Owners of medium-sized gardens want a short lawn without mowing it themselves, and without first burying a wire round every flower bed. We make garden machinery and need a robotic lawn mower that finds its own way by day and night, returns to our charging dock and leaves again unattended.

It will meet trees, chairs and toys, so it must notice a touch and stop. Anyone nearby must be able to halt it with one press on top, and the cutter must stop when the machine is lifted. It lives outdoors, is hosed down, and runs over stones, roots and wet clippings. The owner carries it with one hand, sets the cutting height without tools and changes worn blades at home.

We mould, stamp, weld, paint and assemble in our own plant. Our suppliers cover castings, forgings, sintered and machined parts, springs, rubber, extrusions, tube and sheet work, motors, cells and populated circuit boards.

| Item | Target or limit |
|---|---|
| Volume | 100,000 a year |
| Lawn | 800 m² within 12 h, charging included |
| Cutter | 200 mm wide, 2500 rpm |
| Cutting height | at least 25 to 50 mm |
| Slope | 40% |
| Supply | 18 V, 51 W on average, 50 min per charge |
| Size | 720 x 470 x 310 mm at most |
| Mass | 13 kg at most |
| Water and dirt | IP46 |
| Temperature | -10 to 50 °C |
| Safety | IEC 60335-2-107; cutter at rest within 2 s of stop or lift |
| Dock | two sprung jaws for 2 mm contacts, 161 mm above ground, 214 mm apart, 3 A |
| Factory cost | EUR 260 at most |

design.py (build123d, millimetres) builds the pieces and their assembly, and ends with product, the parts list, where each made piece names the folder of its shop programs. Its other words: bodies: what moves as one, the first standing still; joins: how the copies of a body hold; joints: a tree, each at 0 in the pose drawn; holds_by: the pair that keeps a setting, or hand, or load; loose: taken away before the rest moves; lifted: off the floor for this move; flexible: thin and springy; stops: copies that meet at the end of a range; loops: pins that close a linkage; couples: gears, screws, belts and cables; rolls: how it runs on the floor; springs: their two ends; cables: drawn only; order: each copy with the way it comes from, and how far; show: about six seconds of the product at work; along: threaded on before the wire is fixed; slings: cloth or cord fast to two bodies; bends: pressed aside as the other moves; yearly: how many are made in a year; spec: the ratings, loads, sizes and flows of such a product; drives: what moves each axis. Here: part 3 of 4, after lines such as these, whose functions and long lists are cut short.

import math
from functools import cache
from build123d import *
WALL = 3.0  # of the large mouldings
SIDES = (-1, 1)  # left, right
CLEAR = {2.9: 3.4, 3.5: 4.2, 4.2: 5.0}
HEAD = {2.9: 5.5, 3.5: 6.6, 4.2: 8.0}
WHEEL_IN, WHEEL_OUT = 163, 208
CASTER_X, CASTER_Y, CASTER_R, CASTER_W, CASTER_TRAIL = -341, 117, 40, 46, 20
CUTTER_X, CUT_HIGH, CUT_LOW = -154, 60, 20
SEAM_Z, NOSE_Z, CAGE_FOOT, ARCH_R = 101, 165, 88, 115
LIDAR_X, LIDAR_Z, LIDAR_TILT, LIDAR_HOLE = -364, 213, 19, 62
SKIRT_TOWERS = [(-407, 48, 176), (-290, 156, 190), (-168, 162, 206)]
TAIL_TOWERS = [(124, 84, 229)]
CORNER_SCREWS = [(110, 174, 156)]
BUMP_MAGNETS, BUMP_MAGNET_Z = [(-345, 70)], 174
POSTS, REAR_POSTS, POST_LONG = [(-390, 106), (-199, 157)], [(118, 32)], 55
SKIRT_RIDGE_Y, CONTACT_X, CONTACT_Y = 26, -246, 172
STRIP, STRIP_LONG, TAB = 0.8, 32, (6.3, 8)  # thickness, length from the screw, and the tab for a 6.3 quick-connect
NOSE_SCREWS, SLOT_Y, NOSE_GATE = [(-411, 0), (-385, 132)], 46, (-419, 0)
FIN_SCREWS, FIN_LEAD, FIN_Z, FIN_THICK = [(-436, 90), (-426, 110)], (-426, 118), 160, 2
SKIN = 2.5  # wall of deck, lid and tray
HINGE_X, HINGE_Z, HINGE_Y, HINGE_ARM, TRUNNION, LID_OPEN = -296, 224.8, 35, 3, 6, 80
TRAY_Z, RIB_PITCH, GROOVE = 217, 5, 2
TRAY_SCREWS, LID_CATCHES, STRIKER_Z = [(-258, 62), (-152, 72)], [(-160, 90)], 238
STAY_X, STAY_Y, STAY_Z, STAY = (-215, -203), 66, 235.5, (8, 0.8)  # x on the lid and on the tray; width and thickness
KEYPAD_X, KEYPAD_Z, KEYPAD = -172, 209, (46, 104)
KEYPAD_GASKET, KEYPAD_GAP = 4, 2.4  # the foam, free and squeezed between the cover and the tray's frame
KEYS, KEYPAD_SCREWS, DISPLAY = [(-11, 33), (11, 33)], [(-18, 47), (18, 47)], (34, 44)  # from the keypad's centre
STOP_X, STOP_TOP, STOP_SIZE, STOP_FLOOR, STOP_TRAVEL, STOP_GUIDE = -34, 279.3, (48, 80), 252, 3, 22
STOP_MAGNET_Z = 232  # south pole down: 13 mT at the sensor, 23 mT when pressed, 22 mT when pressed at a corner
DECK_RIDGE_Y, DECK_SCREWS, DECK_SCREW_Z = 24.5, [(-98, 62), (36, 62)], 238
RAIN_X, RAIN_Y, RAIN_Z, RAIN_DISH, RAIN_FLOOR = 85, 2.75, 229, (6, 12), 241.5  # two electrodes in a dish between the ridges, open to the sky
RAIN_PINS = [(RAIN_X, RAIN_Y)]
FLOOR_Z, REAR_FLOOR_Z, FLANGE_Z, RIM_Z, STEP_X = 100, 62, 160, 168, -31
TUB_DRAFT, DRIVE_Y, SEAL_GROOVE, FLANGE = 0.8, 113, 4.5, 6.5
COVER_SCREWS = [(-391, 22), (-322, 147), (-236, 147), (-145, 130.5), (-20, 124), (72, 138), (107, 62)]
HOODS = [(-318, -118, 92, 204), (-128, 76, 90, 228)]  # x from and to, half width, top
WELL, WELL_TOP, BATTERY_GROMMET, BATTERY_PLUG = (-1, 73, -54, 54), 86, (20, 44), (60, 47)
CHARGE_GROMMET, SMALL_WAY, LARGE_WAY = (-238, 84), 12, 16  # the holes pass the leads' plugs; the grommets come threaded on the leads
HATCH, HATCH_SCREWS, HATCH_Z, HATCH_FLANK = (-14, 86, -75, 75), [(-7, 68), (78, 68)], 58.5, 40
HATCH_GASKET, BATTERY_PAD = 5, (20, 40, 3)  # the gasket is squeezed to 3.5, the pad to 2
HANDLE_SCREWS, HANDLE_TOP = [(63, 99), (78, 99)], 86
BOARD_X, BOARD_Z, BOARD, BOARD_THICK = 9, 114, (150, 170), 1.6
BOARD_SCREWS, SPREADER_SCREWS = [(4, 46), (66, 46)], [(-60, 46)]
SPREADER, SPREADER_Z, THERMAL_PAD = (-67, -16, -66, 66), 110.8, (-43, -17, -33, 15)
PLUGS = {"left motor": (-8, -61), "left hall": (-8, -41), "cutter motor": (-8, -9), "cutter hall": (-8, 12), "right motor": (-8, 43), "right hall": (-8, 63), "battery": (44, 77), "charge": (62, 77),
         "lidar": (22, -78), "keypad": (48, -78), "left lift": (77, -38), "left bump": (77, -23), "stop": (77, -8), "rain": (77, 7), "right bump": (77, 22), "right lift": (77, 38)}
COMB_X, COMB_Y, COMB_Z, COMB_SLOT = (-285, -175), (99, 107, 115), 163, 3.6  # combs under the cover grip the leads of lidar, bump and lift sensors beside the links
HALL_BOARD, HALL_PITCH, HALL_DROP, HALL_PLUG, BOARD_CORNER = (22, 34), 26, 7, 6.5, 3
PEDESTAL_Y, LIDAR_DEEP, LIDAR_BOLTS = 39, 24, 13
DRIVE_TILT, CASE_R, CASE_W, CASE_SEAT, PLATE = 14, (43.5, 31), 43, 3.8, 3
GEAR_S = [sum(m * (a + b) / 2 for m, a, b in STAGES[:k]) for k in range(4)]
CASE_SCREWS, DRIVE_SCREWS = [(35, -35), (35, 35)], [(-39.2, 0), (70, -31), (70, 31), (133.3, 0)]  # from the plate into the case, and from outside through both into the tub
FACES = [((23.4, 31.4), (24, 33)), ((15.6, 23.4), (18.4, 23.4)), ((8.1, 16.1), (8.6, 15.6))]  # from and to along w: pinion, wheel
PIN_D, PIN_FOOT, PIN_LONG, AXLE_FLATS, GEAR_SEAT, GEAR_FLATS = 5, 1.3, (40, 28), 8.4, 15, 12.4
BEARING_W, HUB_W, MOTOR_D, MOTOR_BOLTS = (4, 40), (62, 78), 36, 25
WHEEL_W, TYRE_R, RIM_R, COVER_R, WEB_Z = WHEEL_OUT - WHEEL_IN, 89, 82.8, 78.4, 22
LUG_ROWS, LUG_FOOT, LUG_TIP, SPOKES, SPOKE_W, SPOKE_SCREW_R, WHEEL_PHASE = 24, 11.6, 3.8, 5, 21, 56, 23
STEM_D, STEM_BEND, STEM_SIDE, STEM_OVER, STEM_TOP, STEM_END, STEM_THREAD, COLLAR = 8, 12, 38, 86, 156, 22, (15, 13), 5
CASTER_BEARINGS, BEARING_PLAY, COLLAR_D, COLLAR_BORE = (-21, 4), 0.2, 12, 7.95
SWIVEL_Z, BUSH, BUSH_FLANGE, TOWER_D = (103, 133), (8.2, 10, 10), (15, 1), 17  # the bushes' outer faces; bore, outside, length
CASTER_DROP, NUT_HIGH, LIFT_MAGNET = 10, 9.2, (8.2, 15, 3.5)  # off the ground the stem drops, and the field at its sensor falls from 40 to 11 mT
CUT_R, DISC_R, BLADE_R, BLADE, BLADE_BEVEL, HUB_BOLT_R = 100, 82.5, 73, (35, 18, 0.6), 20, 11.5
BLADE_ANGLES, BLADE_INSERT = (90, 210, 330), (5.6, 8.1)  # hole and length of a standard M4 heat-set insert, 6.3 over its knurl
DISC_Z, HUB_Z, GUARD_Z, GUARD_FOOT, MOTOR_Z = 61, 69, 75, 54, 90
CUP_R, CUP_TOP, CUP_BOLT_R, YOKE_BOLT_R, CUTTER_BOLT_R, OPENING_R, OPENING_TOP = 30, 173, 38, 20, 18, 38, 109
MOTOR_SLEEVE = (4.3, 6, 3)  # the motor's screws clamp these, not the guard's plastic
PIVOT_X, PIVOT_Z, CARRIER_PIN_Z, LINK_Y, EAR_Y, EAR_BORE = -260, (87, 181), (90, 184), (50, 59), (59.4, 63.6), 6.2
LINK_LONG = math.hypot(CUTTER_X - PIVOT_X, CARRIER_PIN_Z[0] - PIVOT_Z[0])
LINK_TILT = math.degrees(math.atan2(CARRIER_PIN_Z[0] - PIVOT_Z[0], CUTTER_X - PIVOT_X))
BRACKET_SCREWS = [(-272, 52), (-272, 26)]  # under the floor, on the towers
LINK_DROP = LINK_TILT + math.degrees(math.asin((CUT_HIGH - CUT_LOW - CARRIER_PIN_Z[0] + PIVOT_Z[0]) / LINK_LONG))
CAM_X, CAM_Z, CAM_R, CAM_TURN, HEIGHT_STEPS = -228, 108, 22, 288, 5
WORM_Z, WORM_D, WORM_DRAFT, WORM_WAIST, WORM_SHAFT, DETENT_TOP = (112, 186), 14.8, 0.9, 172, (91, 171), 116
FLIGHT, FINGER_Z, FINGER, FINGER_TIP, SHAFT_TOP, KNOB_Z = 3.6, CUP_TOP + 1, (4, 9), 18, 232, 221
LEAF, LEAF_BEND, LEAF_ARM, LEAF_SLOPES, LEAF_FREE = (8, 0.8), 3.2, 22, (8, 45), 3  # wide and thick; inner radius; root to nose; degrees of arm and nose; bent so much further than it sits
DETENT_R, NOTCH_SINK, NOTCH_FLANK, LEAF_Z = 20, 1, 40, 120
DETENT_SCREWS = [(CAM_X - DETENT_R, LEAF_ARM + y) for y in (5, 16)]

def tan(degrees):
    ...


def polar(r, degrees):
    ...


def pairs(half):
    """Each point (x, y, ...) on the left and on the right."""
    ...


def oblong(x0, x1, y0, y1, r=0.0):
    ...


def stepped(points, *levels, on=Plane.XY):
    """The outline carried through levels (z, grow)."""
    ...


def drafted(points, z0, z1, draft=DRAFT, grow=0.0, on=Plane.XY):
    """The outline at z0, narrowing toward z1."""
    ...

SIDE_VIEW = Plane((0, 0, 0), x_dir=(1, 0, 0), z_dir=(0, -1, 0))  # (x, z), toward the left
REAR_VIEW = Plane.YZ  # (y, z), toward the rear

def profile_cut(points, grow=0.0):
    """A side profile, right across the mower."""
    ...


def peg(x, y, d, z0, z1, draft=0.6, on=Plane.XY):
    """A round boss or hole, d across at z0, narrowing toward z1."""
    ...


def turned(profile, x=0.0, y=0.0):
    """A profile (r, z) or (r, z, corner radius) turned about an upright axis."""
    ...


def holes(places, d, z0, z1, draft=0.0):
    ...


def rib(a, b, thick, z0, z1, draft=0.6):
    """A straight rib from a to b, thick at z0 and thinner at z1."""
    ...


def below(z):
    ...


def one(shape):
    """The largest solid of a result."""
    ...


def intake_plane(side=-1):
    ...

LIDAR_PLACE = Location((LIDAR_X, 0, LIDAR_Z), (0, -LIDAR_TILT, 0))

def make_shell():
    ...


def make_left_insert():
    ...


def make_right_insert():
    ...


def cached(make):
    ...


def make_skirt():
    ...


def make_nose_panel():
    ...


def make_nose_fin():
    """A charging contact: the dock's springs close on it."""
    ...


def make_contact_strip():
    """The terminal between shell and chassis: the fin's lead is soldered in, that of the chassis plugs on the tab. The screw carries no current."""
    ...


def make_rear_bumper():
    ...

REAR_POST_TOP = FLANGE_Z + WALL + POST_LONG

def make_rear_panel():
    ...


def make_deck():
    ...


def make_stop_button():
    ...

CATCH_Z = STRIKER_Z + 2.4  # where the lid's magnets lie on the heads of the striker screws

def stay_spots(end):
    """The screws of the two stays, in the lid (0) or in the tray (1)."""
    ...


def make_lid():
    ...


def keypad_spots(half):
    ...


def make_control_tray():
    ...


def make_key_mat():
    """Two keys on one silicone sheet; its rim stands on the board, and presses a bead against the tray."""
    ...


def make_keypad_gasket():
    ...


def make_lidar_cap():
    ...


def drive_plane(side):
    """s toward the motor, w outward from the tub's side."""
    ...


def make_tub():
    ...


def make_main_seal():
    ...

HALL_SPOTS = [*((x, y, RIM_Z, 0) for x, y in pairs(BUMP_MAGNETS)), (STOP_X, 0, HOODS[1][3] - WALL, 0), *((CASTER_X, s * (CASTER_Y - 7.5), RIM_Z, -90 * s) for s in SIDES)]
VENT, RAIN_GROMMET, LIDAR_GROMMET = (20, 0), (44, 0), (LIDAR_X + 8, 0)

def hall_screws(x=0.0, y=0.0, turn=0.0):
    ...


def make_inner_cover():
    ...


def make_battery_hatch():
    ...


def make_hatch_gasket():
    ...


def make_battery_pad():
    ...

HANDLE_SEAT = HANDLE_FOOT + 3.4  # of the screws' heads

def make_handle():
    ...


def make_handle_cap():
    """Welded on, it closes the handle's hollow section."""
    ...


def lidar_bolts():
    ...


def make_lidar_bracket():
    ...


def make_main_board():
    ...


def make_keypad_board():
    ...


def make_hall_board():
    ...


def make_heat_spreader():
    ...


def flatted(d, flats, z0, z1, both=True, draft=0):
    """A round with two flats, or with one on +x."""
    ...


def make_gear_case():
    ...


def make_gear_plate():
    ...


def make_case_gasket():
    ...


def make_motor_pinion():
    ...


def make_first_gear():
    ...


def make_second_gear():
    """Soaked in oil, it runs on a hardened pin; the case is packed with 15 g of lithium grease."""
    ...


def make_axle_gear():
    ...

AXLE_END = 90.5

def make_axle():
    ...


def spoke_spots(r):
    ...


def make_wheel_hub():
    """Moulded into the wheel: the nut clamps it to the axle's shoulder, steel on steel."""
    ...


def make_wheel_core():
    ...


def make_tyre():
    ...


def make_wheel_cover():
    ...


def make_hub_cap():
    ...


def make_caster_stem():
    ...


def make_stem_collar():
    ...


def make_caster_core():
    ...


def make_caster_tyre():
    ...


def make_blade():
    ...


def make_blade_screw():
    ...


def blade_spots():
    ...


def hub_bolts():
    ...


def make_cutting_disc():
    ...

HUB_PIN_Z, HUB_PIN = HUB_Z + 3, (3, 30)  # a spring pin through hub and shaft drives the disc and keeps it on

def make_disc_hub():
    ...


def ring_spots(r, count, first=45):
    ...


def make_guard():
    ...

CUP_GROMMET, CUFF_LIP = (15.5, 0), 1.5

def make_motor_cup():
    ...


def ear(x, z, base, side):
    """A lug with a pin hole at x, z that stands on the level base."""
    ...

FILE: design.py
def make_yoke():
    """It carries the upper pin and clamps the bellows' cuff on the cup. Its finger rests on the worm's flight, so the cutter rides up over a hump and drops back."""
    tip, root, r, top, crest = CAM_X + FINGER_TIP - CUTTER_X, 1 - CUP_R, FINGER[0] / 2, CUP_TOP + 3, FINGER_Z + FINGER[1]
    section = [(-r, FINGER_Z, r - 0.05), (r, FINGER_Z, r - 0.05), (r, top), (r - 0.12, crest), (0.12 - r, crest), (-r, top)]
    finger = drafted(section, tip - 1, root + 1, 0, 0, REAR_VIEW) & profile_cut([(tip + 0.1, FINGER_Z - 1), (root, FINGER_Z - 1), (root - 0.3, crest + 1), (root - 6, crest + 1), (tip + 0.2, crest - 4), (tip, top)])
    with BuildPart() as yoke:
        add([peg(0, 0, 2 * CUP_R + 7.6, top, CUP_TOP - 4, 1), drafted(oblong(-7, 7, -EAR_Y[1], EAR_Y[1]), CUP_TOP, top, 0), *(ear(0, CARRIER_PIN_Z[1], CUP_TOP + 1, s) for s in SIDES)])
        add([one(finger), *(rib((root - 2, 0), (-12, s * 12), 2.4, top - 1, crest - 1) for s in SIDES)])
        add([turned([(0, CUP_TOP - 5), (CUP_R + 1.9, CUP_TOP - 5), (CUP_R + 0.8, CUP_TOP - 3), (CUP_R + 0.7, CUP_TOP), (0, CUP_TOP)]),
             *holes(ring_spots(YOKE_BOLT_R, 3, 180), CLEAR[3.5], CUP_TOP - 1, top + 1), peg(*CUP_GROMMET, LARGE_WAY + 4, CUP_TOP - 1, top + 1, 0)], mode=Mode.SUBTRACT)
        add(peg(0, 0, 5, CUP_TOP - 1, CUP_TOP + 0.8), mode=Mode.SUBTRACT)  # clears the cup's gate
    return one(yoke.part)


def make_height_link():
    """About its pivot, with the carrier's pins on +x."""
    inner, outer = LINK_Y
    with BuildPart() as link:
        with BuildSketch(Plane.XZ):
            with Locations((LINK_LONG / 2, 0)):
                SlotCenterToCenter(LINK_LONG, 12)
        extrude(amount=outer + 1, both=True)
        add([stepped(oblong(-10, LINK_LONG + 10, s * (outer + 5), s * outer), (-8, 0.1), (0, 0), (8, 0.1)) for s in SIDES], mode=Mode.SUBTRACT)
        add(stepped(oblong(6, LINK_LONG + 10, -inner, inner), (-8, 0.1), (0, 0), (8, 0.1)), mode=Mode.SUBTRACT)  # leaves two arms on a cross bar
        add([drafted(oblong(-3.4, 3.4, -inner, inner), -3.4, 8, -0.6), *(drafted(oblong(6.5, LINK_LONG - 6.5, s * (inner + 2.8), s * (outer - 2.8)), -3.4, 8, -0.6) for s in SIDES),
             *(peg(x, 0, 6.25, -outer - 1, outer + 1, 0, SIDE_VIEW) for x in (0, LINK_LONG))], mode=Mode.SUBTRACT)
    return link.part


def make_link_bracket():
    """About the pivot, as it hangs under the floor."""
    seat = FLOOR_Z - PIVOT_Z[0]
    with BuildPart() as bracket:
        add([drafted(oblong(-20, 7, -68, 68, 1.5), seat, seat - 3, 0), *(ear(0, 0, seat - 1, s) for s in SIDES),
             rib((-18.6, -66), (-18.6, 66), 2, seat - 1, seat - 7, 1), *(rib((-19, y), (-7.4, y), 2, seat - 1, seat - 7, 1) for y in (-65, -39, -13, 13, 39, 65))])
        add(holes([(x - PIVOT_X, y) for x, y in pairs(BRACKET_SCREWS)], CLEAR[3.5], seat - 4, seat + 1), mode=Mode.SUBTRACT)
    return bracket.part


PIVOT_PIN_LONG = 2 * EAR_Y[1] + 0.3  # from the head to the clip
PIVOT_PIN = [(0, -2), (4.5, -2), (4.5, 0), (3, 0), (3, PIVOT_PIN_LONG), (2.5, PIVOT_PIN_LONG), (2.5, PIVOT_PIN_LONG + 0.75), (3, PIVOT_PIN_LONG + 0.75), (3, PIVOT_PIN_LONG + 2.5), (2.5, PIVOT_PIN_LONG + 3), (0, PIVOT_PIN_LONG + 3)]


def make_pivot_pin():
    with BuildPart() as pin:
        with BuildSketch(Plane.XZ):
            Polygon(*PIVOT_PIN, align=None)
        revolve(axis=Axis.Z)
    return pin.part


def worm_surface(inner, outer):
    """The middle of the worm's flight: for every turn of the knob, its top lies under the rounded tip of the yoke's finger."""
    def level(turn):
        run, rise = polar(LINK_LONG, LINK_TILT - LINK_DROP * turn / CAM_TURN)
        slope = (CUT_HIGH - CUT_LOW) / math.radians(CAM_TURN) / (FINGER_TIP + PIVOT_X + run - CUTTER_X)
        return FINGER_Z + PIVOT_Z[0] + rise - CARRIER_PIN_Z[0] - FINGER[0] / 2 * (math.hypot(1, slope) - 1) - FLIGHT / 2

    turns = range(-18, CAM_TURN + 19, 9)
    return Face.make_surface_from_curves(*(Edge.make_spline([(*polar(r, -turn), level(turn)) for turn in turns], parameters=list(range(len(turns)))) for r in (inner, outer)))


def make_height_worm():
    """One flight of less than a turn; the hub is drafted away from it both ways. It stands on its own shaft in the tub, and the knob's shaft finds its funnel as the cover goes on."""
    foot, top = WORM_Z
    under = Solid.extrude(worm_surface(5.4, 9), (0, 0, -70))
    with BuildPart() as worm:
        add(peg(0, 0, WORM_D, DETENT_TOP + 1, top, WORM_DRAFT))
        add(under, mode=Mode.SUBTRACT)
        add([one(Solid.extrude(worm_surface(5, 9), (0, 0, -70)).fuse(below(DETENT_TOP + 1)) & peg(0, 0, WORM_D, top, foot, WORM_DRAFT)), Pos(0, 0, -FLIGHT / 2) * Solid.extrude(worm_surface(5.7, CAM_R), (0, 0, FLIGHT))])
        add([*(flatted(8.12, 7.12, WORM_WAIST, z, False, -0.8) for z in (WORM_WAIST - 11, top + 1)), peg(0, 0, 8.5, WORM_WAIST - 10, foot - 1, -0.7), flatted(10.8, 9.8, top, top - 2.4, False, 35)], mode=Mode.SUBTRACT)
    return one(worm.part)


def make_detent_wheel():
    """It has a notch for each height, a socket that centres the worm's foot, and a lug that meets the tub's end stops."""
    socket, deep = WORM_D - 2 * (WORM_Z[1] - WORM_Z[0]) * tan(WORM_DRAFT) + 0.2, NOTCH_SINK + (LEAF_BEND + LEAF[1]) * (math.hypot(1, tan(NOTCH_FLANK)) - 1)
    notch = drafted([(0, DETENT_TOP - deep, 0.5), *((s * (deep + 1) / tan(NOTCH_FLANK), DETENT_TOP + 1) for s in SIDES)], -CAM_R - 1, 6 - CAM_R, 0, 0, REAR_VIEW)
    with BuildPart() as wheel:
        add([peg(0, 0, 2 * CAM_R, CAM_Z, DETENT_TOP), drafted(oblong(-20, -13, -2, 2), CAM_Z + 1, CAM_Z - 4.2, 0.6)])
        add([turned([(9.2, CAM_Z + 3), (CAM_R - 4, CAM_Z + 3), (CAM_R - 3.8, DETENT_TOP + 1), (9, DETENT_TOP + 1)]), peg(0, 0, socket, WORM_Z[0], DETENT_TOP + 1, -3)], mode=Mode.SUBTRACT)
        add([flatted(8.15, 7.15, CAM_Z - 1, DETENT_TOP + 1, False), *(Rot(0, 0, -k * CAM_TURN / (HEIGHT_STEPS - 1)) * notch for k in range(HEIGHT_STEPS))], mode=Mode.SUBTRACT)
    return one(wheel.part)


def leaf_line():
    """The corners of the detent spring's middle line, from its foot to its tip; the nose lies on x = 0."""
    (arm, nose), thick, r = LEAF_SLOPES, LEAF[1], LEAF_BEND + LEAF[1] / 2
    low = DETENT_TOP - NOTCH_SINK - LEAF_Z + thick / 2 - r * (math.hypot(1, tan(nose)) - 1)
    knee = (thick / 2 - LEAF_ARM * tan(arm) - low) / (tan(nose) - tan(arm))
    return [(-DETENT_SCREWS[1][1] - 4, thick / 2), (-LEAF_ARM, thick / 2), (-knee, low + knee * tan(nose)), (0, low), (4, low + 4 * tan(nose))]


def make_detent_spring():
    """Seated it presses with 15 N, and its notch holds 250 N mm without friction, three times what the cutter's weight asks; 29 N and 830 MPa at the crest."""
    wide, thick = LEAF
    with BuildPart() as leaf:
        with BuildLine():
            FilletPolyline(*((x, 0, z) for x, z in leaf_line()), radius=LEAF_BEND + thick / 2)
        with BuildSketch(Plane((leaf_line()[0][0], 0, thick / 2), x_dir=(0, 1, 0), z_dir=(1, 0, 0))):
            Rectangle(wide, thick)
        sweep()
        add(holes([(-y, 0) for _, y in DETENT_SCREWS], CLEAR[2.9], -1, 2), mode=Mode.SUBTRACT)
    return leaf.part


SHAFT_FOOT, SHAFT_POINT, SHAFT_CLIP, SHAFT_SEAL, KNOB_TAP = WORM_SHAFT[1] + 0.4, (2, 3), HOODS[0][3] - 11.2, HOODS[0][3] + 2, 7
SHAFT_FLATS = [(SHAFT_FOOT, WORM_Z[1] + 1.5), (KNOB_Z - 3, SHAFT_TOP)]
SHAFT_GROOVES = [(SHAFT_CLIP, 0.75, 6), (SHAFT_SEAL, 2, 5.8)]  # from, width, diameter


def make_knob_shaft():
    with BuildPart() as shaft:
        add(peg(0, 0, 8, SHAFT_FOOT, SHAFT_TOP, 0))
        chamfer(shaft.edges().group_by(Axis.Z)[-1], 0.5)
        add(turned([(4 - SHAFT_POINT[0], SHAFT_FOOT), (5, SHAFT_FOOT), (5, SHAFT_FOOT + SHAFT_POINT[1]), (4, SHAFT_FOOT + SHAFT_POINT[1])]), mode=Mode.SUBTRACT)  # lead-in
        add([turned([(d / 2, z), (5, z), (5, z + wide), (d / 2, z + wide)]) for z, wide, d in SHAFT_GROOVES], mode=Mode.SUBTRACT)
        add([drafted(oblong(3, 5, -5, 5), z0, z1, 0) for z0, z1 in SHAFT_FLATS], mode=Mode.SUBTRACT)
        add([peg(0, 0, 3, SHAFT_TOP + 1, SHAFT_TOP - KNOB_TAP, 0), peg(0, 0, 2.5, SHAFT_TOP, SHAFT_TOP - KNOB_TAP - 1, 0)], mode=Mode.SUBTRACT)  # M3 for the knob's screw
    return shaft.part


def make_height_knob():
    top = SHAFT_TOP + 2.5
    with BuildPart() as knob:
        add(peg(0, 0, 42, KNOB_Z, top, 3))
        chamfer(knob.edges().group_by(Axis.Z)[-1], 1)
        add([peg(x, y, 4, top + 1, KNOB_Z + 2, 3) for x, y in ring_spots(21.9, 20, 9)], mode=Mode.SUBTRACT)  # finger grip
        add(peg(0, 0, 36.4, KNOB_Z - 1, SHAFT_TOP, 3), mode=Mode.SUBTRACT)
        add([peg(0, 0, 13, top - 1, KNOB_Z - 2), drafted(oblong(-18, -8, -0.8, 0.8), top - 1, top + 0.8, 3)])  # hub and pointer
        add([flatted(8.1, 7.1, SHAFT_TOP, KNOB_Z - 3, False, -0.5), peg(0, 0, 3.4, SHAFT_TOP - 1, top + 1, 0)], mode=Mode.SUBTRACT)
    return knob.part


BELLOWS_FOLDS = [(49, 116), (37.5, 124), (49, 131.5), (37, 139), (48.5, 146.5), (36, 154), (46.5, 161)]  # crests and roots; 58 long, 18 at the lowest cut, 8 when solid


def bellows_line(out):
    """The bellows' section from cuff to cuff: its inside (0), its outside (1), or between."""
    folds = [(r + 1.5 * out, z, 1.5 + 0.9 * (1 - out if k % 2 else out)) for k, (r, z) in enumerate(BELLOWS_FOLDS)]
    low, high = OPENING_R + 2.5 + 1.5 * out, CUP_R - 0.5 + 1.5 * out
    return [(low, FLOOR_Z + WALL), (low, OPENING_TOP + 1), *folds, (high, CUP_TOP - 5.5 + 0.4 * out), (high, CUP_TOP - CUFF_LIP)]


def make_bellows():
    inside, outside = bellows_line(0), bellows_line(1)
    lip = [(inside[-1][0] - CUFF_LIP, CUP_TOP - CUFF_LIP), (inside[-1][0] - CUFF_LIP, CUP_TOP + 0.3), (outside[-1][0], CUP_TOP + 0.3)]
    with BuildPart() as bellows:
        add(turned([*inside, *lip, *outside[-2::-1]]))
    return bellows.part


SPRING_D, SPRING_WIRE, SPRING_LONG = 10.4, 0.8, STOP_TOP - 2.4 - STOP_FLOOR - SKIN


def make_stop_spring():
    with BuildPart() as spring:
        with BuildSketch():
            Circle(SPRING_D / 2)
            Circle(SPRING_D / 2 - SPRING_WIRE, mode=Mode.SUBTRACT)
        extrude(amount=SPRING_LONG)
    return spring.part


# ================================================================ bought parts
def revolved(*profile, cuts=()):
    with BuildPart() as part:
        add(turned(list(profile)))
        if cuts:
            add(list(cuts), mode=Mode.SUBTRACT)
    return part.part


def tube(bore, outside, long):
    return revolved((bore / 2, 0), (outside / 2, 0), (outside / 2, long), (bore / 2, long))


def hexagon(flats, z0, z1):
    return drafted([polar(flats / math.sqrt(3), 60 * k) for k in range(6)], z0, z1, 0)


def pan_screw(d, long, head, high, point):
    cross = [drafted(oblong(-a, a, -b, b), high + 0.1, high * 0.35, 0) for a, b in ((d * 0.45, d * 0.11), (d * 0.11, d * 0.45))]
    return revolved((0, -long), (d * (0.1 if point else 0.39), -long), (d / 2, -long + d * (0.8 if point else 0.12)), (d / 2, 0), (head / 2, 0), (head / 2, high * 0.55), (head * 0.33, high), (0, high), cuts=cross)


def tapping_screw(d, long):
    return pan_screw(d, long, HEAD[d], 0.83 * d, True)


def sunk_screw(d, long):
    return revolved((0, -long), (d * 0.1, -long), (d / 2, d * 0.8 - long), (d / 2, -d / 2), (d, 0), (0, 0), cuts=[drafted(oblong(-a, a, -b, b), 0.1, -1.2, 0) for a, b in ((d * 0.45, d * 0.11), (d * 0.11, d * 0.45))])


def make_swivel_bush():
    (bore, outside, long), (flange, thick) = BUSH, BUSH_FLANGE
    return revolved((bore / 2, 0), (flange / 2, 0), (flange / 2, thick), (outside / 2, thick), (outside / 2, long - 0.5), (outside / 2 - 0.3, long), (bore / 2, long))


def make_receptacle():
    """It lies as the contact strip does."""
    mouth = -STRIP_LONG - 0.4
    with BuildPart() as sleeve:
        add(drafted(oblong(-4.5, 4.5, mouth - RECEPTACLE_LONG, mouth, 1), STRIP / 2 - 2.2, STRIP / 2 + 2.2, 0))
        add(drafted(oblong(-TAB[0] / 2, TAB[0] / 2, mouth - TAB[1], mouth + 1), 0.02, STRIP - 0.02, 0), mode=Mode.SUBTRACT)
    return sleeve.part


def button_screw(d, long):
    return revolved((0, -long), (0.39 * d, -long), (d / 2, 0.12 * d - long), (d / 2, 0), (0.95 * d, 0), (0.95 * d, 0.08 * d), (0.8 * d, 0.33 * d), (0.39 * d, 0.55 * d), (0, 0.55 * d), cuts=[hexagon(0.6 * d, 0.2 * d, d)])


def make_lock_nut():
    with BuildPart() as nut:
        add([hexagon(13, 0, 6.8), peg(0, 0, 12.2, 6.8, NUT_HIGH, 20)])
        add(peg(0, 0, 8, -1, 10, 0), mode=Mode.SUBTRACT)
    return nut.part


def e_clip(groove, outside):
    return revolved((groove / 2, 0), (outside / 2, 0), (outside / 2, 0.7), (groove / 2, 0.7), cuts=[drafted([(0, -groove * 0.4), (outside, -groove * 0.7), (outside, groove * 0.7), (0, groove * 0.4)], -1, 2, 0)])


def o_ring(bore, cord):
    with BuildPart() as seal:
        Torus((bore + cord) / 2, cord / 2)
    return seal.part


def shaft_seal(bore, outside, wide):
    r, big = bore / 2, outside / 2
    return revolved((big, 0), (big, wide), (r + 0.6, wide), (r - 0.1, wide * 0.3), (r + 1, wide * 0.2), (r + 1.6, wide - 1.3), (big - 1.3, wide - 1.3), (big - 1.3, 0))


def grommet(hole, bore):
    r = hole / 2
    return revolved((bore / 2, -1.5), (r, -1.5), (r + 0.8, -0.4), (r + 0.8, 0), (r, 0), (r, WALL), (r + 1.5, WALL), (r + 1.5, WALL + 1.5), (bore / 2, WALL + 1.5))


def make_shell_post():
    """From its end on the chassis to the plate that is bonded into its other end."""
    end = POST_LONG - 1.5
    return revolved((2.5, 0), (10, 0), (10, 11), (6.5, 19, 6), (6.5, POST_LONG - 19, 6), (10, POST_LONG - 11), (10, end), (4.5, end), (4.5, POST_LONG - 11), (0, POST_LONG - 11), (0, 10), (2.5, 10))


def make_post_end():
    return revolved((0, POST_LONG - 11), (4.5, POST_LONG - 11), (4.5, POST_LONG - 1.5), (10, POST_LONG - 1.5), (10, POST_LONG), (2.5, POST_LONG), (2.5, POST_LONG - 10), (0, POST_LONG - 10))


DRIVE_MOTOR_LONG, CUTTER_MOTOR_D, CUTTER_MOTOR_LONG, RECEPTACLE_LONG = 56, 50, 56, 20


def make_drive_stator():
    r, long = MOTOR_D / 2, DRIVE_MOTOR_LONG
    return revolved((2.05, 2), (7, 2), (7, 0), (r, 0), (r, 1 - long), (r - 1, -long), (0, -long), (0, 2 - long), (2.05, 2 - long), (2.05, 7 - long), (9.5, 7 - long), (9.5, -7), (2.05, -7),
                    cuts=holes([(0, s * MOTOR_BOLTS / 2) for s in SIDES], 3, -5, 1))


def make_drive_rotor():
    long, (seat, tip) = DRIVE_MOTOR_LONG, FACES[2][0]
    return revolved((0, tip), (2, tip), (2, -7.2), (9, -7.2), (9, 7.2 - long), (2, 7.2 - long), (2, 2.2 - long), (0, 2.2 - long), cuts=[drafted(oblong(1.5, 3, -3, 3), seat, tip + 1, 0)])


def make_cutter_stator():
    r, long = CUTTER_MOTOR_D / 2, CUTTER_MOTOR_LONG
    return revolved((4.05, 0), (r, 0), (r, long - 1), (r - 1, long), (0, long), (0, long - 2), (4.05, long - 2), (4.05, long - 9), (13.5, long - 9), (13.5, 9), (4.05, 9),
                    cuts=holes(ring_spots(CUTTER_BOLT_R, 4), 4, -1, 7))


def make_cutter_rotor():
    long, foot = CUTTER_MOTOR_LONG, HUB_Z - 3.5 - MOTOR_Z
    return revolved((0, foot), (3.5, foot), (4, foot + 0.5), (4, 9.2), (13, 9.2), (13, long - 9.2), (4, long - 9.2), (4, long - 2.2), (0, long - 2.2), cuts=[peg(0, HUB_PIN_Z - MOTOR_Z, HUB_PIN[0], -5, 5, 0, REAR_VIEW)])


def make_lidar():
    return revolved((0, -LIDAR_DEEP), (25, -LIDAR_DEEP), (25, 2), (25.1, 2.4), (25.1, 5.6), (23.6, 14, 22), (11.8, 24.1, 2), (0, 24.1), cuts=holes(lidar_bolts(), 3, -LIDAR_DEEP - 1, 6 - LIDAR_DEEP))


def block(long, wide, high, corner):
    with BuildPart() as part:
        with BuildSketch():
            RectangleRounded(long, wide, corner)
        extrude(amount=high)
    return part.part


def make_battery():
    """Five cells side by side; beside them a bay for the lead, and a ledge with the socket."""
    x, y = BATTERY_PLUG[0] - WELL_X, BATTERY_PLUG[1]
    with BuildPart() as pack:
        add(block(WELL[1] - WELL[0] - 0.4, WELL[3] - WELL[2] - 0.4, 22, 4))
        add([drafted(oblong(-40, x - 10, y - 7, y + 8), -1, 23, 0), drafted(oblong(-40, 40, y - 7, y + 8), -1, 11, 0), Pos(x, y, 10) * block(11.96, 7.96, 6, 1)], mode=Mode.SUBTRACT)
    return pack.part


def make_lid_stay():
    """Folded in the shut mower; it is taut when the lid is open."""
    (wide, thick), floor = STAY, TRAY_Z + SKIN
    upper, lower = (Vector(x - HINGE_X, z - HINGE_Z) for x, z in zip(STAY_X, (STAY_Z - thick / 2, floor + thick / 2)))
    r = (STAY_Z - floor - thick) / 2
    fold = ((upper.rotate(Axis.Z, LID_OPEN) - lower).length - math.pi * r + sum(STAY_X)) / 2
    with BuildPart() as stay:
        with BuildSketch(SIDE_VIEW):
            with Locations((fold, (STAY_Z + floor) / 2)):
                Circle(r + thick / 2)
                Circle(r - thick / 2, mode=Mode.SUBTRACT)
                Rectangle(2 * r, 3 * r, align=(Align.MAX, Align.CENTER), mode=Mode.SUBTRACT)
            for x, z in zip(STAY_X, (STAY_Z - thick, floor)):
                with Locations((x - 5, z)):
                    Rectangle(fold - x + 5, thick, align=(Align.MIN, Align.MIN))
        extrude(amount=wide / 2, both=True)
        add([peg(x, 0, 3, z - 2, z + 2, 0) for x, z in zip(STAY_X, (STAY_Z, floor))], mode=Mode.SUBTRACT)
    return stay.part


def make_display():
    with BuildPart() as display:
        add([drafted(oblong(-DISPLAY[0] / 2, DISPLAY[0] / 2, -DISPLAY[1] / 2, DISPLAY[1] / 2), -2, 0, 0), drafted(oblong(2 - DISPLAY[0] / 2, DISPLAY[0] / 2 - 2, 2 - DISPLAY[1] / 2, DISPLAY[1] / 2 - 2, 1), 0, SKIN - 0.2, 0, -0.2)])
    return display.part


def disc(d, high):
    return revolved((0, 0), (d / 2, 0), (d / 2, high), (0, high))

# ================================================================ where the pieces stand
def at(x=0.0, y=0.0, z=0.0, turn=0.0):
    return Location((x, y, z), (0, 0, turn))


def upward(x, y, z):
    """For a screw that is driven from below, or a piece that hangs."""
    return Location((x, y, z), (180, 0, 0))


def sideways(x, y, z, side):
    """The piece's z points to that side."""
    return Location(Plane((x, y, z), x_dir=(1, 0, 0), z_dir=(0, side, 0)))


def drive(side, s=0.0, t=0.0, w=0.0):
    return Location(drive_plane(side)) * at(s, t, w)


def wheel(side):
    return drive(side, w=WHEEL_IN - DRIVE_Y) * at(turn=WHEEL_PHASE)


def caster(side):
    return at(CASTER_X, side * CASTER_Y)


def caster_hub(side, along=0.0):
    return caster(side) * sideways(CASTER_TRAIL, along, CASTER_R, 1)


def link(level):
    return Location((PIVOT_X, 0, PIVOT_Z[level]), (0, -LINK_TILT, 0))


FLIP, CUTTER, CAM = Location((0, 0, 0), (180, 0, 0)), at(CUTTER_X), at(CAM_X)
PIVOTS = [(PIVOT_X, PIVOT_Z[0]), (PIVOT_X, PIVOT_Z[1]), (CUTTER_X, CARRIER_PIN_Z[1])]
WELL_X = (WELL[0] + WELL[1]) / 2
CONTACT_Z = SEAM_Z - WALL - 8
STRIP_PLACES = [at(CONTACT_X, s * CONTACT_Y, CONTACT_Z - STRIP, 90 - 90 * s) for s in SIDES]
HALL_PLACES = [at(x, y, z - HALL_DROP - BOARD_THICK, turn) for x, y, z, turn in HALL_SPOTS]
STEM_NUT_Z = SWIVEL_Z[1] + CASTER_DROP
POST_PLACES = [*(upward(x, y, SEAM_Z + POST_LONG) for x, y in pairs(POSTS)), *(at(x, y, FLANGE_Z + WALL) for x, y in pairs(REAR_POSTS))]

if __name__ == "__main__":
    screw, long_screw, small_screw, big_screw = tapping_screw(3.5, 13), tapping_screw(3.5, 19), tapping_screw(2.9, 9.5), tapping_screw(4.2, 19)
    m3_screw, m4_screw, post_screw, lock_nut = pan_screw(3, 6, 5.6, 2.4, False), button_screw(4, 8), button_screw(5, 10), make_lock_nut()
    axle_inner, axle_outer, caster_inner, caster_outer = tube(12, 17.1, 8), tube(17.7, 28, 8), tube(8, 12.5, 7), tube(13, 22, 7)
    fin, strip, post, post_end, mat, spring, hall = make_nose_fin(), make_contact_strip(), make_shell_post(), make_post_end(), make_key_mat(), make_stop_spring(), make_hall_board()
    case, plate, gasket, pinion, first, second, last, axle = make_gear_case(), make_gear_plate(), make_case_gasket(), make_motor_pinion(), make_first_gear(), make_second_gear(), make_axle_gear(), make_axle()
    stator, rotor, core, tyre, cover, cap = make_drive_stator(), make_drive_rotor(), make_wheel_core(), make_tyre(), make_wheel_cover(), make_hub_cap()
    stem, collar, caster_core, caster_tyre = make_caster_stem(), make_stem_collar(), make_caster_core(), make_caster_tyre()
    blade, blade_screw, height_link, bracket, pivot_pin = make_blade(), make_blade_screw(), make_height_link(), make_link_bracket(), make_pivot_pin()
    small_grommet, large_grommet, stay = grommet(SMALL_WAY, 3.6), grommet(LARGE_WAY, 7), make_lid_stay()
    seal, motor_seal, spacer = tube(4.1, 7.2, 1), tube(4.9, 8.6, 1), tube(8.2, 12, CASTER_BEARINGS[1] - CASTER_BEARINGS[0] - 7)
    bush, wheel_hub, receptacle = make_swivel_bush(), make_wheel_hub(), make_receptacle()
    swivel_cap = revolved((TOWER_D / 2 - 0.1, 0), (TOWER_D / 2 + 1.3, 0), (TOWER_D / 2 + 1.3, 33.2, 2), (0, 33.2), (0, 32), (TOWER_D / 2 - 0.1, 32, 0.6))
    through_walls = [*(upward(x, y, HOODS[0][3] - WALL) for x, y in pairs(TRAY_SCREWS)), *(upward(x, y, DECK_SCREW_Z - SKIN) for x, y in pairs(DECK_SCREWS))]
    under_motor = [CUTTER * upward(x, y, MOTOR_Z - 3) for x, y in ring_spots(CUTTER_BOLT_R, 4)]
    assembly = Compound(children=[
        at() * make_tub(),  # Tub-1
        at(z=FLANGE_Z + WALL) * make_main_seal(),  # Main seal-1
        at() * make_inner_cover(),  # Inner cover-1
        *[at(x, y, RIM_Z + WALL) * screw for x, y in pairs(COVER_SCREWS)],  # Cover screw
        at(*VENT, HOODS[1][3]) * revolved((1.5, -5), (2.2, -5), (2.62, -4), (2.62, 0), (6, 0), (6, 2.4), (5, 3.4), (0, 3.4), (0, 1), (1.5, 1)),  # Breather plug-1
        *[place * small_grommet for place in (at(*LIDAR_GROMMET, RIM_Z), at(*RAIN_GROMMET, HOODS[1][3] - WALL), *(at(x, y, FLOOR_Z) for x, y in pairs([CHARGE_GROMMET])))],  # Small grommet
        at(*BATTERY_GROMMET, WELL_TOP) * grommet(LARGE_WAY, 3.6),  # Battery grommet-1
        CUTTER * at(*CUP_GROMMET, CUP_TOP - WALL) * large_grommet,  # Large grommet-1
        *[place * seal for place in through_walls],  # Screw seal
        at(WELL_X, 0, REAR_FLOOR_Z) * make_battery(),  # Battery-1
        at(*BATTERY_PLUG, REAR_FLOOR_Z + 1) * block(12, 8, 15, 1),  # Battery plug-1
        at(WELL_X, -7, WELL_TOP - BATTERY_PAD[2]) * make_battery_pad(),  # Battery pad-1
        at(z=(HATCH_Z + REAR_FLOOR_Z - HATCH_GASKET) / 2) * make_hatch_gasket(),  # Hatch gasket-1
        at() * make_battery_hatch(),  # Battery hatch-1
        *[upward(x, y, HATCH_Z - SKIN) * screw for x, y in pairs(HATCH_SCREWS)],  # Hatch screw
        at() * make_handle(),  # Handle-1
        at() * make_handle_cap(),  # Handle cap-1
        *[upward(x, y, HANDLE_SEAT) * big_screw for x, y in pairs(HANDLE_SCREWS)],  # Handle screw
        at(z=SPREADER_Z) * make_heat_spreader(),  # Heat spreader-1
        at(z=SPREADER_Z + 2) * drafted(oblong(*THERMAL_PAD, 2), 0, 1.5, 0),  # Thermal pad-1
        at(BOARD_X, 0, BOARD_Z) * make_main_board(),  # Main board-1
        *[at(x, y, BOARD_Z + BOARD_THICK) * tapping_screw(2.9, 13) for x, y in pairs(BOARD_SCREWS + SPREADER_SCREWS)],  # Board screw
        *[place * hall for place in HALL_PLACES],  # Hall board
        *[place * upward(x, y, 0) * small_screw for place in HALL_PLACES for x, y in hall_screws()],  # Hall board screw
        at() * make_lidar_bracket(),  # Lidar bracket-1
        *[at(LIDAR_X + 8, s * PEDESTAL_Y, RIM_Z + WALL + 3) * screw for s in SIDES],  # Lidar bracket screw
        LIDAR_PLACE * make_lidar(),  # Lidar-1
        *[LIDAR_PLACE * upward(x, y, -LIDAR_DEEP - SKIN) * m3_screw for x, y in lidar_bolts()],  # Lidar screw
        LIDAR_PLACE * make_lidar_cap(),  # Lidar cap-1
        at() * make_control_tray(),  # Control tray-1
        *[place * at(z=1) * screw for place in through_walls[:4]],  # Tray screw
        at(KEYPAD_X, 0, TRAY_Z) * make_display(),  # Display-1
        *[at(KEYPAD_X, s * KEYS[0][1], TRAY_Z) * mat for s in SIDES],  # Key mat
        at(KEYPAD_X, 0, KEYPAD_Z) * make_keypad_board(),  # Keypad board-1
        *[upward(x, y, KEYPAD_Z) * small_screw for x, y in keypad_spots(KEYPAD_SCREWS)],  # Keypad screw
        at(z=HOODS[0][3] + (KEYPAD_GAP - KEYPAD_GASKET) / 2) * make_keypad_gasket(),  # Keypad gasket-1
        at() * make_lid(),  # Lid-1
        *[at(x, y, CATCH_Z) * disc(6, 3) for x, y in pairs(LID_CATCHES)],  # Lid magnet
        *[at(x, y, STRIKER_Z) * small_screw for x, y in pairs(LID_CATCHES)],  # Striker screw
        *[at(y=s * STAY_Y) * stay for s in SIDES],  # Lid stay
        *[place * small_screw for place in (*(upward(x, y, STAY_Z - STAY[1]) for x, y in stay_spots(0)), *(at(x, y, TRAY_Z + SKIN + STAY[1]) for x, y in stay_spots(1)))],  # Stay screw
        at() * make_deck(),  # Deck-1
        *[place * at(z=1) * screw for place in through_walls[4:]],  # Deck screw
        *[at(x, y, RAIN_Z) * disc(3, 14) for x, y in pairs(RAIN_PINS)],  # Rain electrode
        at(STOP_X) * make_stop_button(),  # Stop button-1
        *[at(STOP_X, s * STOP_GUIDE, STOP_FLOOR + SKIN) * spring for s in SIDES],  # Stop spring
        *[upward(STOP_X, s * STOP_GUIDE, STOP_FLOOR) * tube(3.7, 11, 0.8) for s in SIDES],  # Stop washer
        *[upward(STOP_X, s * STOP_GUIDE, STOP_FLOOR - 0.8) * screw for s in SIDES],  # Stop screw
        at(STOP_X, 0, STOP_MAGNET_Z) * disc(10, 3),  # Stop magnet-1
        at() * make_shell(),  # Shell-1
        Location(intake_plane(-1)) * cached(make_left_insert),  # Left insert-1
        Location(intake_plane(1)) * make_right_insert(),  # Right insert-1
        *[at(x, y, BUMP_MAGNET_Z) * disc(10, 3) for x, y in pairs(BUMP_MAGNETS)],  # Bump magnet
        at() * make_skirt(),  # Skirt-1
        *[upward(x, y, z - 2.4) * screw for x, y, z in pairs(SKIRT_TOWERS)],  # Skirt screw
        at() * make_nose_panel(),  # Nose panel-1
        *[upward(x, y, SEAM_Z - WALL) * screw for x, y in pairs(NOSE_SCREWS)],  # Nose screw
        *[place * fin for place in (upward(0, 0, FIN_Z + FIN_THICK), at(z=FIN_Z))],  # Nose fin
        *[at(x, y, FIN_Z + FIN_THICK) * small_screw for x, y in pairs(FIN_SCREWS)],  # Fin screw
        *[place * strip for place in STRIP_PLACES],  # Contact strip
        *[place * receptacle for place in STRIP_PLACES],  # Charge receptacle
        *[upward(CONTACT_X, s * CONTACT_Y, CONTACT_Z - STRIP) * small_screw for s in SIDES],  # Contact screw
        at() * make_rear_panel(),  # Rear panel-1
        at() * make_rear_bumper(),  # Rear bumper-1
        *[upward(x, y, z - SKIN - 2.4) * long_screw for x, y, z in pairs(TAIL_TOWERS)],  # Tail screw
        *[upward(x, y, z - WALL) * screw for x, y, z in pairs(CORNER_SCREWS)],  # Corner screw
        *[place * post for place in POST_PLACES],  # Shell post
        *[place * post_end for place in POST_PLACES],  # Post end
        *[place * post_screw for place in (*(at(x, y, SEAM_Z + POST_LONG + WALL) for x, y in pairs(POSTS)), *(upward(x, y, FLANGE_Z) for x, y in pairs(REAR_POSTS)))],  # Post screw
        *[place * post_screw for place in (*(upward(x, y, SEAM_Z - WALL - 1) for x, y in pairs(POSTS)), *(at(x, y, REAR_POST_TOP + SKIN + 1) for x, y in pairs(REAR_POSTS)))],  # Shell screw
        *[place * tube(5.3, 10, 1) for place in (*(upward(x, y, SEAM_Z - WALL) for x, y in pairs(POSTS)), *(at(x, y, REAR_POST_TOP + SKIN) for x, y in pairs(REAR_POSTS)))],  # Shell washer
        *[drive(s) * plate for s in SIDES],  # Gear plate
        *[drive(s) * case for s in SIDES],  # Gear case
        *[drive(s, w=PLATE - 0.2) * gasket for s in SIDES],  # Case gasket
        *[drive(s, u, t, 0.05) * FLIP * sunk_screw(3.5, 13) for s in SIDES for u, t in CASE_SCREWS],  # Case screw
        *[drive(s, u, t, CASE_W - 1) * tapping_screw(3.5, 50) for s in SIDES for u, t in DRIVE_SCREWS],  # Drive screw
        *[drive(s, GEAR_S[3]) * stator for s in SIDES],  # Drive stator
        *[drive(s, GEAR_S[3]) * rotor for s in SIDES],  # Drive rotor
        *[drive(s, GEAR_S[3], k * MOTOR_BOLTS / 2, PLATE) * m3_screw for s in SIDES for k in SIDES],  # Drive motor screw
        *[drive(s, GEAR_S[3], w=0.75) * o_ring(39, 2) for s in SIDES],  # Drive O-ring
        *[drive(s, GEAR_S[3]) * pinion for s in SIDES],  # Motor pinion
        *[drive(s, GEAR_S[2]) * first for s in SIDES],  # First gear
        *[drive(s, GEAR_S[1]) * second for s in SIDES],  # Second gear
        *[drive(s) * last for s in SIDES],  # Axle gear
        *[drive(s, GEAR_S[1], w=PIN_FOOT) * disc(PIN_D, PIN_LONG[0]) for s in SIDES],  # Long gear pin
        *[drive(s, GEAR_S[2], w=PIN_FOOT) * disc(PIN_D, PIN_LONG[1]) for s in SIDES],  # Short gear pin
        *[drive(s) * axle for s in SIDES],  # Axle
        *[drive(s, w=w) * axle_inner for s in SIDES for w in BEARING_W],  # Axle bearing inner
        *[drive(s, w=w) * axle_outer for s in SIDES for w in BEARING_W],  # Axle bearing outer
        *[drive(s, w=BEARING_W[1] + 10) * shaft_seal(12, 28, 7) for s in SIDES],  # Axle seal
        *[wheel(s) * wheel_hub for s in SIDES],  # Wheel hub
        *[wheel(s) * core for s in SIDES],  # Wheel core
        *[wheel(s) * tyre for s in SIDES],  # Tyre
        *[wheel(s) * cover for s in SIDES],  # Wheel cover
        *[wheel(s) * upward(x, y, WEB_Z) * screw for s in SIDES for x, y in spoke_spots(SPOKE_SCREW_R)],  # Wheel cover screw
        *[drive(s, w=HUB_W[1]) * tube(8.4, 16, 1.6) for s in SIDES],  # Wheel washer
        *[drive(s, w=HUB_W[1] + 1.6) * lock_nut for s in SIDES],  # Wheel nut
        *[wheel(s) * at(z=WHEEL_W + 0.5) * cap for s in SIDES],  # Hub cap
        *[caster(s) * stem for s in SIDES],  # Caster stem
        *[place * collar for s in SIDES for place in (caster(s) * at(z=SWIVEL_Z[0] - COLLAR), caster_hub(s, CASTER_BEARINGS[0] - COLLAR))],  # Stem collar
        *[caster(s) * place * bush for s in SIDES for place in (at(z=SWIVEL_Z[0]), upward(0, 0, SWIVEL_Z[1]))],  # Swivel bush
        *[caster_hub(s, y) * caster_inner for s in SIDES for y in CASTER_BEARINGS],  # Caster bearing inner
        *[caster_hub(s, y) * caster_outer for s in SIDES for y in CASTER_BEARINGS],  # Caster bearing outer
        *[place * lock_nut for s in SIDES for place in (caster(s) * at(z=STEM_NUT_Z), caster_hub(s, CASTER_BEARINGS[1] + 7))],  # Caster nut
        *[caster(s) * at(z=STEM_NUT_Z + NUT_HIGH) * tube(*LIFT_MAGNET) for s in SIDES],  # Lift magnet
        *[caster_hub(s, CASTER_BEARINGS[0] + 7) * spacer for s in SIDES],  # Bearing spacer
        *[caster(s) * at(z=SWIVEL_Z[1] - 8) * swivel_cap for s in SIDES],  # Swivel cap
        *[caster_hub(s) * caster_core for s in SIDES],  # Caster core
        *[caster_hub(s) * caster_tyre for s in SIDES],  # Caster tyre
        CUTTER * make_guard(),  # Guard-1
        CUTTER * at(z=MOTOR_Z) * make_cutter_stator(),  # Cutter stator-1
        CUTTER * at(z=MOTOR_Z) * make_cutter_rotor(),  # Cutter rotor-1
        *[place * at(z=-MOTOR_SLEEVE[2]) * tube(*MOTOR_SLEEVE) for place in under_motor],  # Motor screw sleeve
        *[place * motor_seal for place in under_motor],  # Motor screw seal
        *[place * at(z=1) * button_screw(4, 10) for place in under_motor],  # Cutter motor screw
        CUTTER * upward(0, 0, MOTOR_Z - 0.5) * shaft_seal(8, 16, 5),  # Cutter seal-1
        CUTTER * at(z=GUARD_Z + 3.8) * o_ring(55, 2),  # Cup O-ring-1
        CUTTER * make_motor_cup(),  # Motor cup-1
        *[CUTTER * upward(x, y, GUARD_Z) * screw for x, y in ring_spots(CUP_BOLT_R, 4)],  # Guard screw
        CUTTER * make_disc_hub(),  # Disc hub-1
        CUTTER * Location((-HUB_PIN[1] / 2, 0, HUB_PIN_Z), (0, 90, 0)) * tube(1.8, *HUB_PIN),  # Hub pin-1
        CUTTER * make_cutting_disc(),  # Cutting disc-1
        *[CUTTER * upward(x, y, HUB_Z - 3) * m4_screw for x, y in hub_bolts()],  # Disc screw
        *[CUTTER * at(x, y, DISC_Z) * tube(4, *BLADE_INSERT) for x, y in blade_spots()],  # Blade insert
        *[CUTTER * at(*polar(BLADE_R, a), CUT_HIGH + 0.05, a) * blade for a in BLADE_ANGLES],  # Blade
        *[CUTTER * at(x, y, CUT_HIGH) * blade_screw for x, y in blade_spots()],  # Blade screw
        CUTTER * make_bellows(),  # Bellows-1
        CUTTER * at(z=OPENING_TOP - 5.2) * tube(2 * OPENING_R + 7.5, 2 * OPENING_R + 9.5, 4.6),  # Bellows tie-1
        CUTTER * make_yoke(),  # Yoke-1
        *[CUTTER * at(x, y, CUP_TOP + 3) * screw for x, y in ring_spots(YOKE_BOLT_R, 3, 180)],  # Yoke screw
        *[link(k) * height_link for k in (0, 1)],  # Height link
        *[place * bracket for place in (at(PIVOT_X, 0, PIVOT_Z[0]), upward(PIVOT_X, 0, PIVOT_Z[1]))],  # Link bracket
        *[place * screw for place in (*(upward(x, y, FLOOR_Z - 3) for x, y in pairs(BRACKET_SCREWS[:1])), *(at(x, y, PIVOT_Z[1] - FLOOR_Z + PIVOT_Z[0] + 3) for x, y in pairs(BRACKET_SCREWS[1:])))],  # Bracket screw
        *[sideways(x, -EAR_Y[1], z, 1) * pivot_pin for x, z in PIVOTS],  # Pivot pin
        *[sideways(x, PIVOT_PIN_LONG - EAR_Y[1], z, 1) * e_clip(5, 11) for x, z in PIVOTS],  # Pivot clip
        *[sideways(CUTTER_X, s * (CUP_R + 0.7), CARRIER_PIN_Z[0], s) * disc(6, 30) for s in SIDES],  # Carrier pin
        CAM * flatted(8, 7, *WORM_SHAFT, False),  # Worm shaft-1
        CAM * make_height_worm(),  # Height worm-1
        CAM * make_detent_wheel(),  # Detent wheel-1
        at(CAM_X - DETENT_R, 0, LEAF_Z, -90) * make_detent_spring(),  # Detent spring-1
        *[at(x, y, LEAF_Z + LEAF[1]) * small_screw for x, y in DETENT_SCREWS],  # Detent screw
        CAM * make_knob_shaft(),  # Knob shaft-1
        CAM * at(z=SHAFT_SEAL + 1) * o_ring(5.5, 1.5),  # Knob O-ring-1
        CAM * at(z=SHAFT_CLIP) * e_clip(6, 12),  # Knob clip-1
        CAM * make_height_knob(),  # Height knob-1
        CAM * at(z=SHAFT_TOP + 2.5) * pan_screw(3, 8, 5.6, 2.4, False),  # Knob screw-1
    ])


# ================================================================ the product
def copies(name, *numbers):
    return [f"{name}-{k}" for k in numbers or (1,)]


def every(name, count):
    return copies(name, *range(1, count + 1))


def moulded(name, material, finish):
    return {name: {"folder": name.lower().replace(" ", "_"), "material": material, "finish": finish}}


def bought(what, *names, **more):
    return {name: {"bought": what, **more} for name in names}


def thread(male, d, pitch, start, end):
    return {"male": male, "d": d, "pitch": pitch, "from": list(start), "to": list(end)}


def put(names, way=None, travel=30, **more):
    return {"put": names if isinstance(names, list) else [names], **({"from": list(way), "travel": travel} if way else {}), **more}


def group(name, *steps):
    return {"group": name, "steps": list(steps)}


def spot(place, x=0.0, y=0.0, z=0.0):
    return list((place * at(x, y, z)).position)


UP, DOWN, FORE, AFT, LEFT, RIGHT = (0, 0, 1), (0, 0, -1), (-1, 0, 0), (1, 0, 0), (0, -1, 0), (0, 1, 0)
HANDS = [("left", -1, 1), ("right", 1, 2)]  # name, side, number of its copies
LIDAR_UP = Vector(-math.sin(math.radians(LIDAR_TILT)), 0, math.cos(math.radians(LIDAR_TILT)))
GREY, BLACK, GLOSS, CHASSIS, RED = "#4a4b4a plastic", "#1f2021 plastic", "#121316 plastic", "#2b2b2d plastic", "#c8323a plastic"


def two(name, n):
    return copies(name, 2 * n - 1, 2 * n)


def five(name, n):
    return copies(name, *range(5 * n - 4, 5 * n + 1))


def bearing(name, k):
    return [f"{name} bearing inner-{k}", f"{name} bearing outer-{k}"]


def four(name, n):
    return copies(name, *range(4 * n - 3, 4 * n + 1))


def drive_steps(hand, side, n):
    """Both bearings are pressed on the axle by their inner rings, before it goes into the plate in mesh with the second gear."""
    out, inward = (0, side, 0), (0, -side, 0)
    return [group(f"{hand} case", put(f"Gear case-{n}"), put(f"Axle seal-{n}", out)),
            group(f"{hand} axle", put(f"Axle-{n}"), put(bearing("Axle", 2 * n - 1), inward), put(f"Axle gear-{n}", out, 80), put(bearing("Axle", 2 * n), out, 60)),
            group(f"{hand} gears", put(f"@{hand} axle"), put(f"Second gear-{n}", drive_plane(side).x_dir)),
            group(f"{hand} drive", put(f"Gear plate-{n}"), put([f"Drive stator-{n}", f"Drive rotor-{n}"], inward), put(two("Drive motor screw", n), out), put(f"Motor pinion-{n}", out),
                  put([f"Long gear pin-{n}", f"Short gear pin-{n}"], out), put(f"First gear-{n}", out, 45), put(f"@{hand} gears", out, 60),
                  put(f"Case gasket-{n}", out, 95), put(f"@{hand} case", out, 95), put(two("Case screw", n), inward), put(f"Drive O-ring-{n}", inward, 65)),
            put(f"@{hand} drive", out, 70), put(four("Drive screw", n), out, 60)]


def caster_steps(hand, side, n):
    return [put(f"Swivel bush-{2 * n - 1}", DOWN), put(f"Swivel bush-{2 * n}", UP, 50),
            group(f"{hand} caster wheel", put(f"Caster core-{n}"), put(f"Caster tyre-{n}", LEFT, 50), put(bearing("Caster", 2 * n - 1), LEFT),
                  put(f"Bearing spacer-{n}", RIGHT, 45), put(bearing("Caster", 2 * n), RIGHT)),
            group(f"{hand} caster", put(f"Caster stem-{n}"), put(f"Stem collar-{2 * n - 1}", UP, 65), put(f"Stem collar-{2 * n}", RIGHT, 55),
                  put(f"@{hand} caster wheel", RIGHT, 55), put(f"Caster nut-{2 * n}", RIGHT)),
            put(f"@{hand} caster", DOWN, 65), put(f"Caster nut-{2 * n - 1}", UP, 40), put(f"Lift magnet-{n}", UP), put(f"Swivel cap-{n}", UP, 45)]


def wheel_steps(hand, side, n):
    out = (0, side, 0)
    return [group(f"{hand} wheel", put(f"Wheel hub-{n}"), put(f"Wheel core-{n}", out), put(f"Tyre-{n}", out, 50), put(f"Wheel cover-{n}", out), put(five("Wheel cover screw", n), (0, -side, 0), 40)),
            put(f"@{hand} wheel", out, 60), put(f"Wheel washer-{n}", out), put(f"Wheel nut-{n}", out), put(f"Hub cap-{n}", out, 10)]


def hinge(name, on, moves, point, axis, **more):
    return {"name": name, "type": "hinge", "on": on, "moves": moves, "at": list(point), "axis": list(axis), **more}


def cable(d, colour, *points):
    """Points are (body, x, y, z); the cable leaves each toward the next."""
    spots = [Vector(p[1:4]) for p in points]
    ways = [Vector(p[4]) if len(p) > 4 else (spots[min(k + 1, len(spots) - 1)] - spots[max(k - 1, 0)]).normalized() for k, p in enumerate(points)]
    return {"d": d, "finish": f"{colour} rubber", "through": [[p[0], list(s), list(w)] for p, s, w in zip(points, spots, ways)]}


def plug(name):
    x, y = PLUGS[name]
    return [("chassis", x, y, BOARD_Z + 14, DOWN), ("chassis", x, y, BOARD_Z + 8, DOWN)]


def motor_cables(hand, side):
    x, y, z = spot(drive(side), GEAR_S[3], 0, -DRIVE_MOTOR_LONG)
    return [cable(d, colour, ("chassis", x + 10, y, z + rise, (0, -side, 0)), ("chassis", x + 24, y - side * 14, z + rise + 4, AFT), ("chassis", -30, PLUGS[f"{hand} {kind}"][1], 143 + rise, AFT), *plug(f"{hand} {kind}"))
            for d, colour, kind, rise in ((4, "black", "motor", 5), (3, "grey", "hall", -3))]


def hall_plug(number):
    return ("chassis", *spot(HALL_PLACES[number - 1], HALL_PLUG, 0, -5.4), DOWN)


def combed(side, slot):
    return [("chassis", x, side * COMB_Y[slot], COMB_Z, AFT) for x in COMB_X]


def sensor_cables(hand, side, n):
    """From the bump and the lift sensor through the cover's combs; their slack lies behind the cutter."""
    return [cable(4, "grey", hall_plug(n), ("chassis", -324, side * 82, 139), *combed(side, 1), ("chassis", -100, side * 82, 162, AFT), ("chassis", -45, side * 79, 196, AFT), ("chassis", 10, side * 65, 160),
                  ("chassis", 58, PLUGS[f"{hand} bump"][1] + side * 8, 158), *plug(f"{hand} bump")),
            cable(4, "grey", hall_plug(3 + n), ("chassis", -324, side * 106, 139, AFT), *combed(side, 2), ("chassis", -100, side * 90, 162, AFT), ("chassis", -45, side * 88, 126, AFT), ("chassis", 10, side * 86, 158, AFT),
                  ("chassis", 62, side * 60, 150), *plug(f"{hand} lift"))]

def charge_cables(side):
    """From the nose fin to the contact strip, and from its receptacle into the tub; the receptacles are passed out through the floor."""
    colour, hole, (x, y) = "red" if side > 0 else "black", side * (CONTACT_Y + 6 - STRIP_LONG), CHARGE_GROMMET
    return [cable(3, colour, ("shell", FIN_LEAD[0], side * FIN_LEAD[1], FIN_Z - 1.4, AFT), ("shell", -412, side * 121, 153), ("shell", -396, side * 131, 140), ("shell", -365, side * 144, 128, AFT), ("shell", -290, side * 141.5, 116, AFT),
                  ("shell", CONTACT_X - 12, hole, 111), ("shell", CONTACT_X, hole, CONTACT_Z + 6, DOWN), ("shell", CONTACT_X, hole, CONTACT_Z, DOWN)),
            cable(4, colour, ("shell", CONTACT_X, side * (CONTACT_Y - STRIP_LONG - RECEPTACLE_LONG - 0.4), CONTACT_Z - STRIP / 2, (0, -side, 0)), ("shell", CONTACT_X - 1, side * 100, 84, (0, -side, 0)),
                  ("chassis", x, side * y, 97, UP), ("chassis", x, side * y, 112, UP), ("chassis", -212, side * 96, 138, AFT), ("chassis", -150, side * 97, 150, AFT), ("chassis", -90, side * 96, 152, AFT),
                  ("chassis", 10, side * 92, 144, AFT), *([("chassis", 48, 0, 152, RIGHT)] if side < 0 else []),
                  *((body, u + 2 * side, v, z, way) for body, u, v, z, way in plug("charge")))]


product = {
    "name": "Robotic lawn mower",
    "yearly": 100000,
    "pieces": {
        **moulded("Shell", "ASA", GREY), **moulded("Left insert", "ASA", GLOSS), **moulded("Right insert", "ASA", GLOSS), **moulded("Skirt", "ASA", "#2c2d2e plastic"),
        **moulded("Nose panel", "ASA", "#333435 plastic"), **moulded("Rear panel", "ASA", GREY), **moulded("Rear bumper", "ASA", BLACK), **moulded("Deck", "ASA", "#414241 plastic"),
        **moulded("Control tray", "ASA", GLOSS), **moulded("Lid", "PC", "#1b1d22 plastic"), **moulded("Stop button", "ASA", RED), **moulded("Key mat", "silicone", "dark grey rubber"),
        **moulded("Lidar cap", "TPE", "black rubber"), **moulded("Tub", "PP-GF30", CHASSIS), **moulded("Inner cover", "PP-GF30", CHASSIS), **moulded("Main seal", "foam", "black foam"),
        **moulded("Battery hatch", "PP-GF30", CHASSIS), **moulded("Handle", "PP-GF30", CHASSIS), **moulded("Handle cap", "PP-GF30", CHASSIS),
        **moulded("Hatch gasket", "foam", "grey foam"), **moulded("Battery pad", "foam", "grey foam"), **moulded("Keypad gasket", "foam", "grey foam"), **moulded("Case gasket", "foam", "black foam"),  # closed-cell EPDM, at the gears NBR
        **moulded("Nose fin", "phosphor bronze", "nickel"), **moulded("Contact strip", "phosphor bronze", "nickel"), **moulded("Heat spreader", "aluminium 5052-H32", "aluminium"),
        **moulded("Lidar bracket", "aluminium A380", "aluminium"), **moulded("Stop spring", "stainless steel 304", "stainless steel"),
        **moulded("Main board", "FR4", "green"), **moulded("Keypad board", "FR4", "green"), **moulded("Hall board", "FR4", "green"),
        **moulded("Gear case", "PA6-GF30", CHASSIS), **moulded("Gear plate", "PA6-GF30", CHASSIS), **moulded("Motor pinion", "sintered steel", "steel"),
        **moulded("First gear", "acetal (POM)", "white plastic"), **moulded("Second gear", "sintered steel", "steel"), **moulded("Axle gear", "sintered steel", "steel"),
        "Axle": {"folder": "axle", "material": "stainless steel 303", "finish": "stainless steel", "threads": [thread(True, 8, 1.25, (0, 0, AXLE_END), (0, 0, HUB_W[1] + 1.5))]},
        **moulded("Wheel hub", "sintered stainless steel", "stainless steel"), **moulded("Wheel core", "PP-GF30", BLACK), **moulded("Tyre", "TPE", "#262626 rubber"), **moulded("Wheel cover", "ASA", "#252526 plastic"), **moulded("Hub cap", "TPE", "#b5402f plastic"),
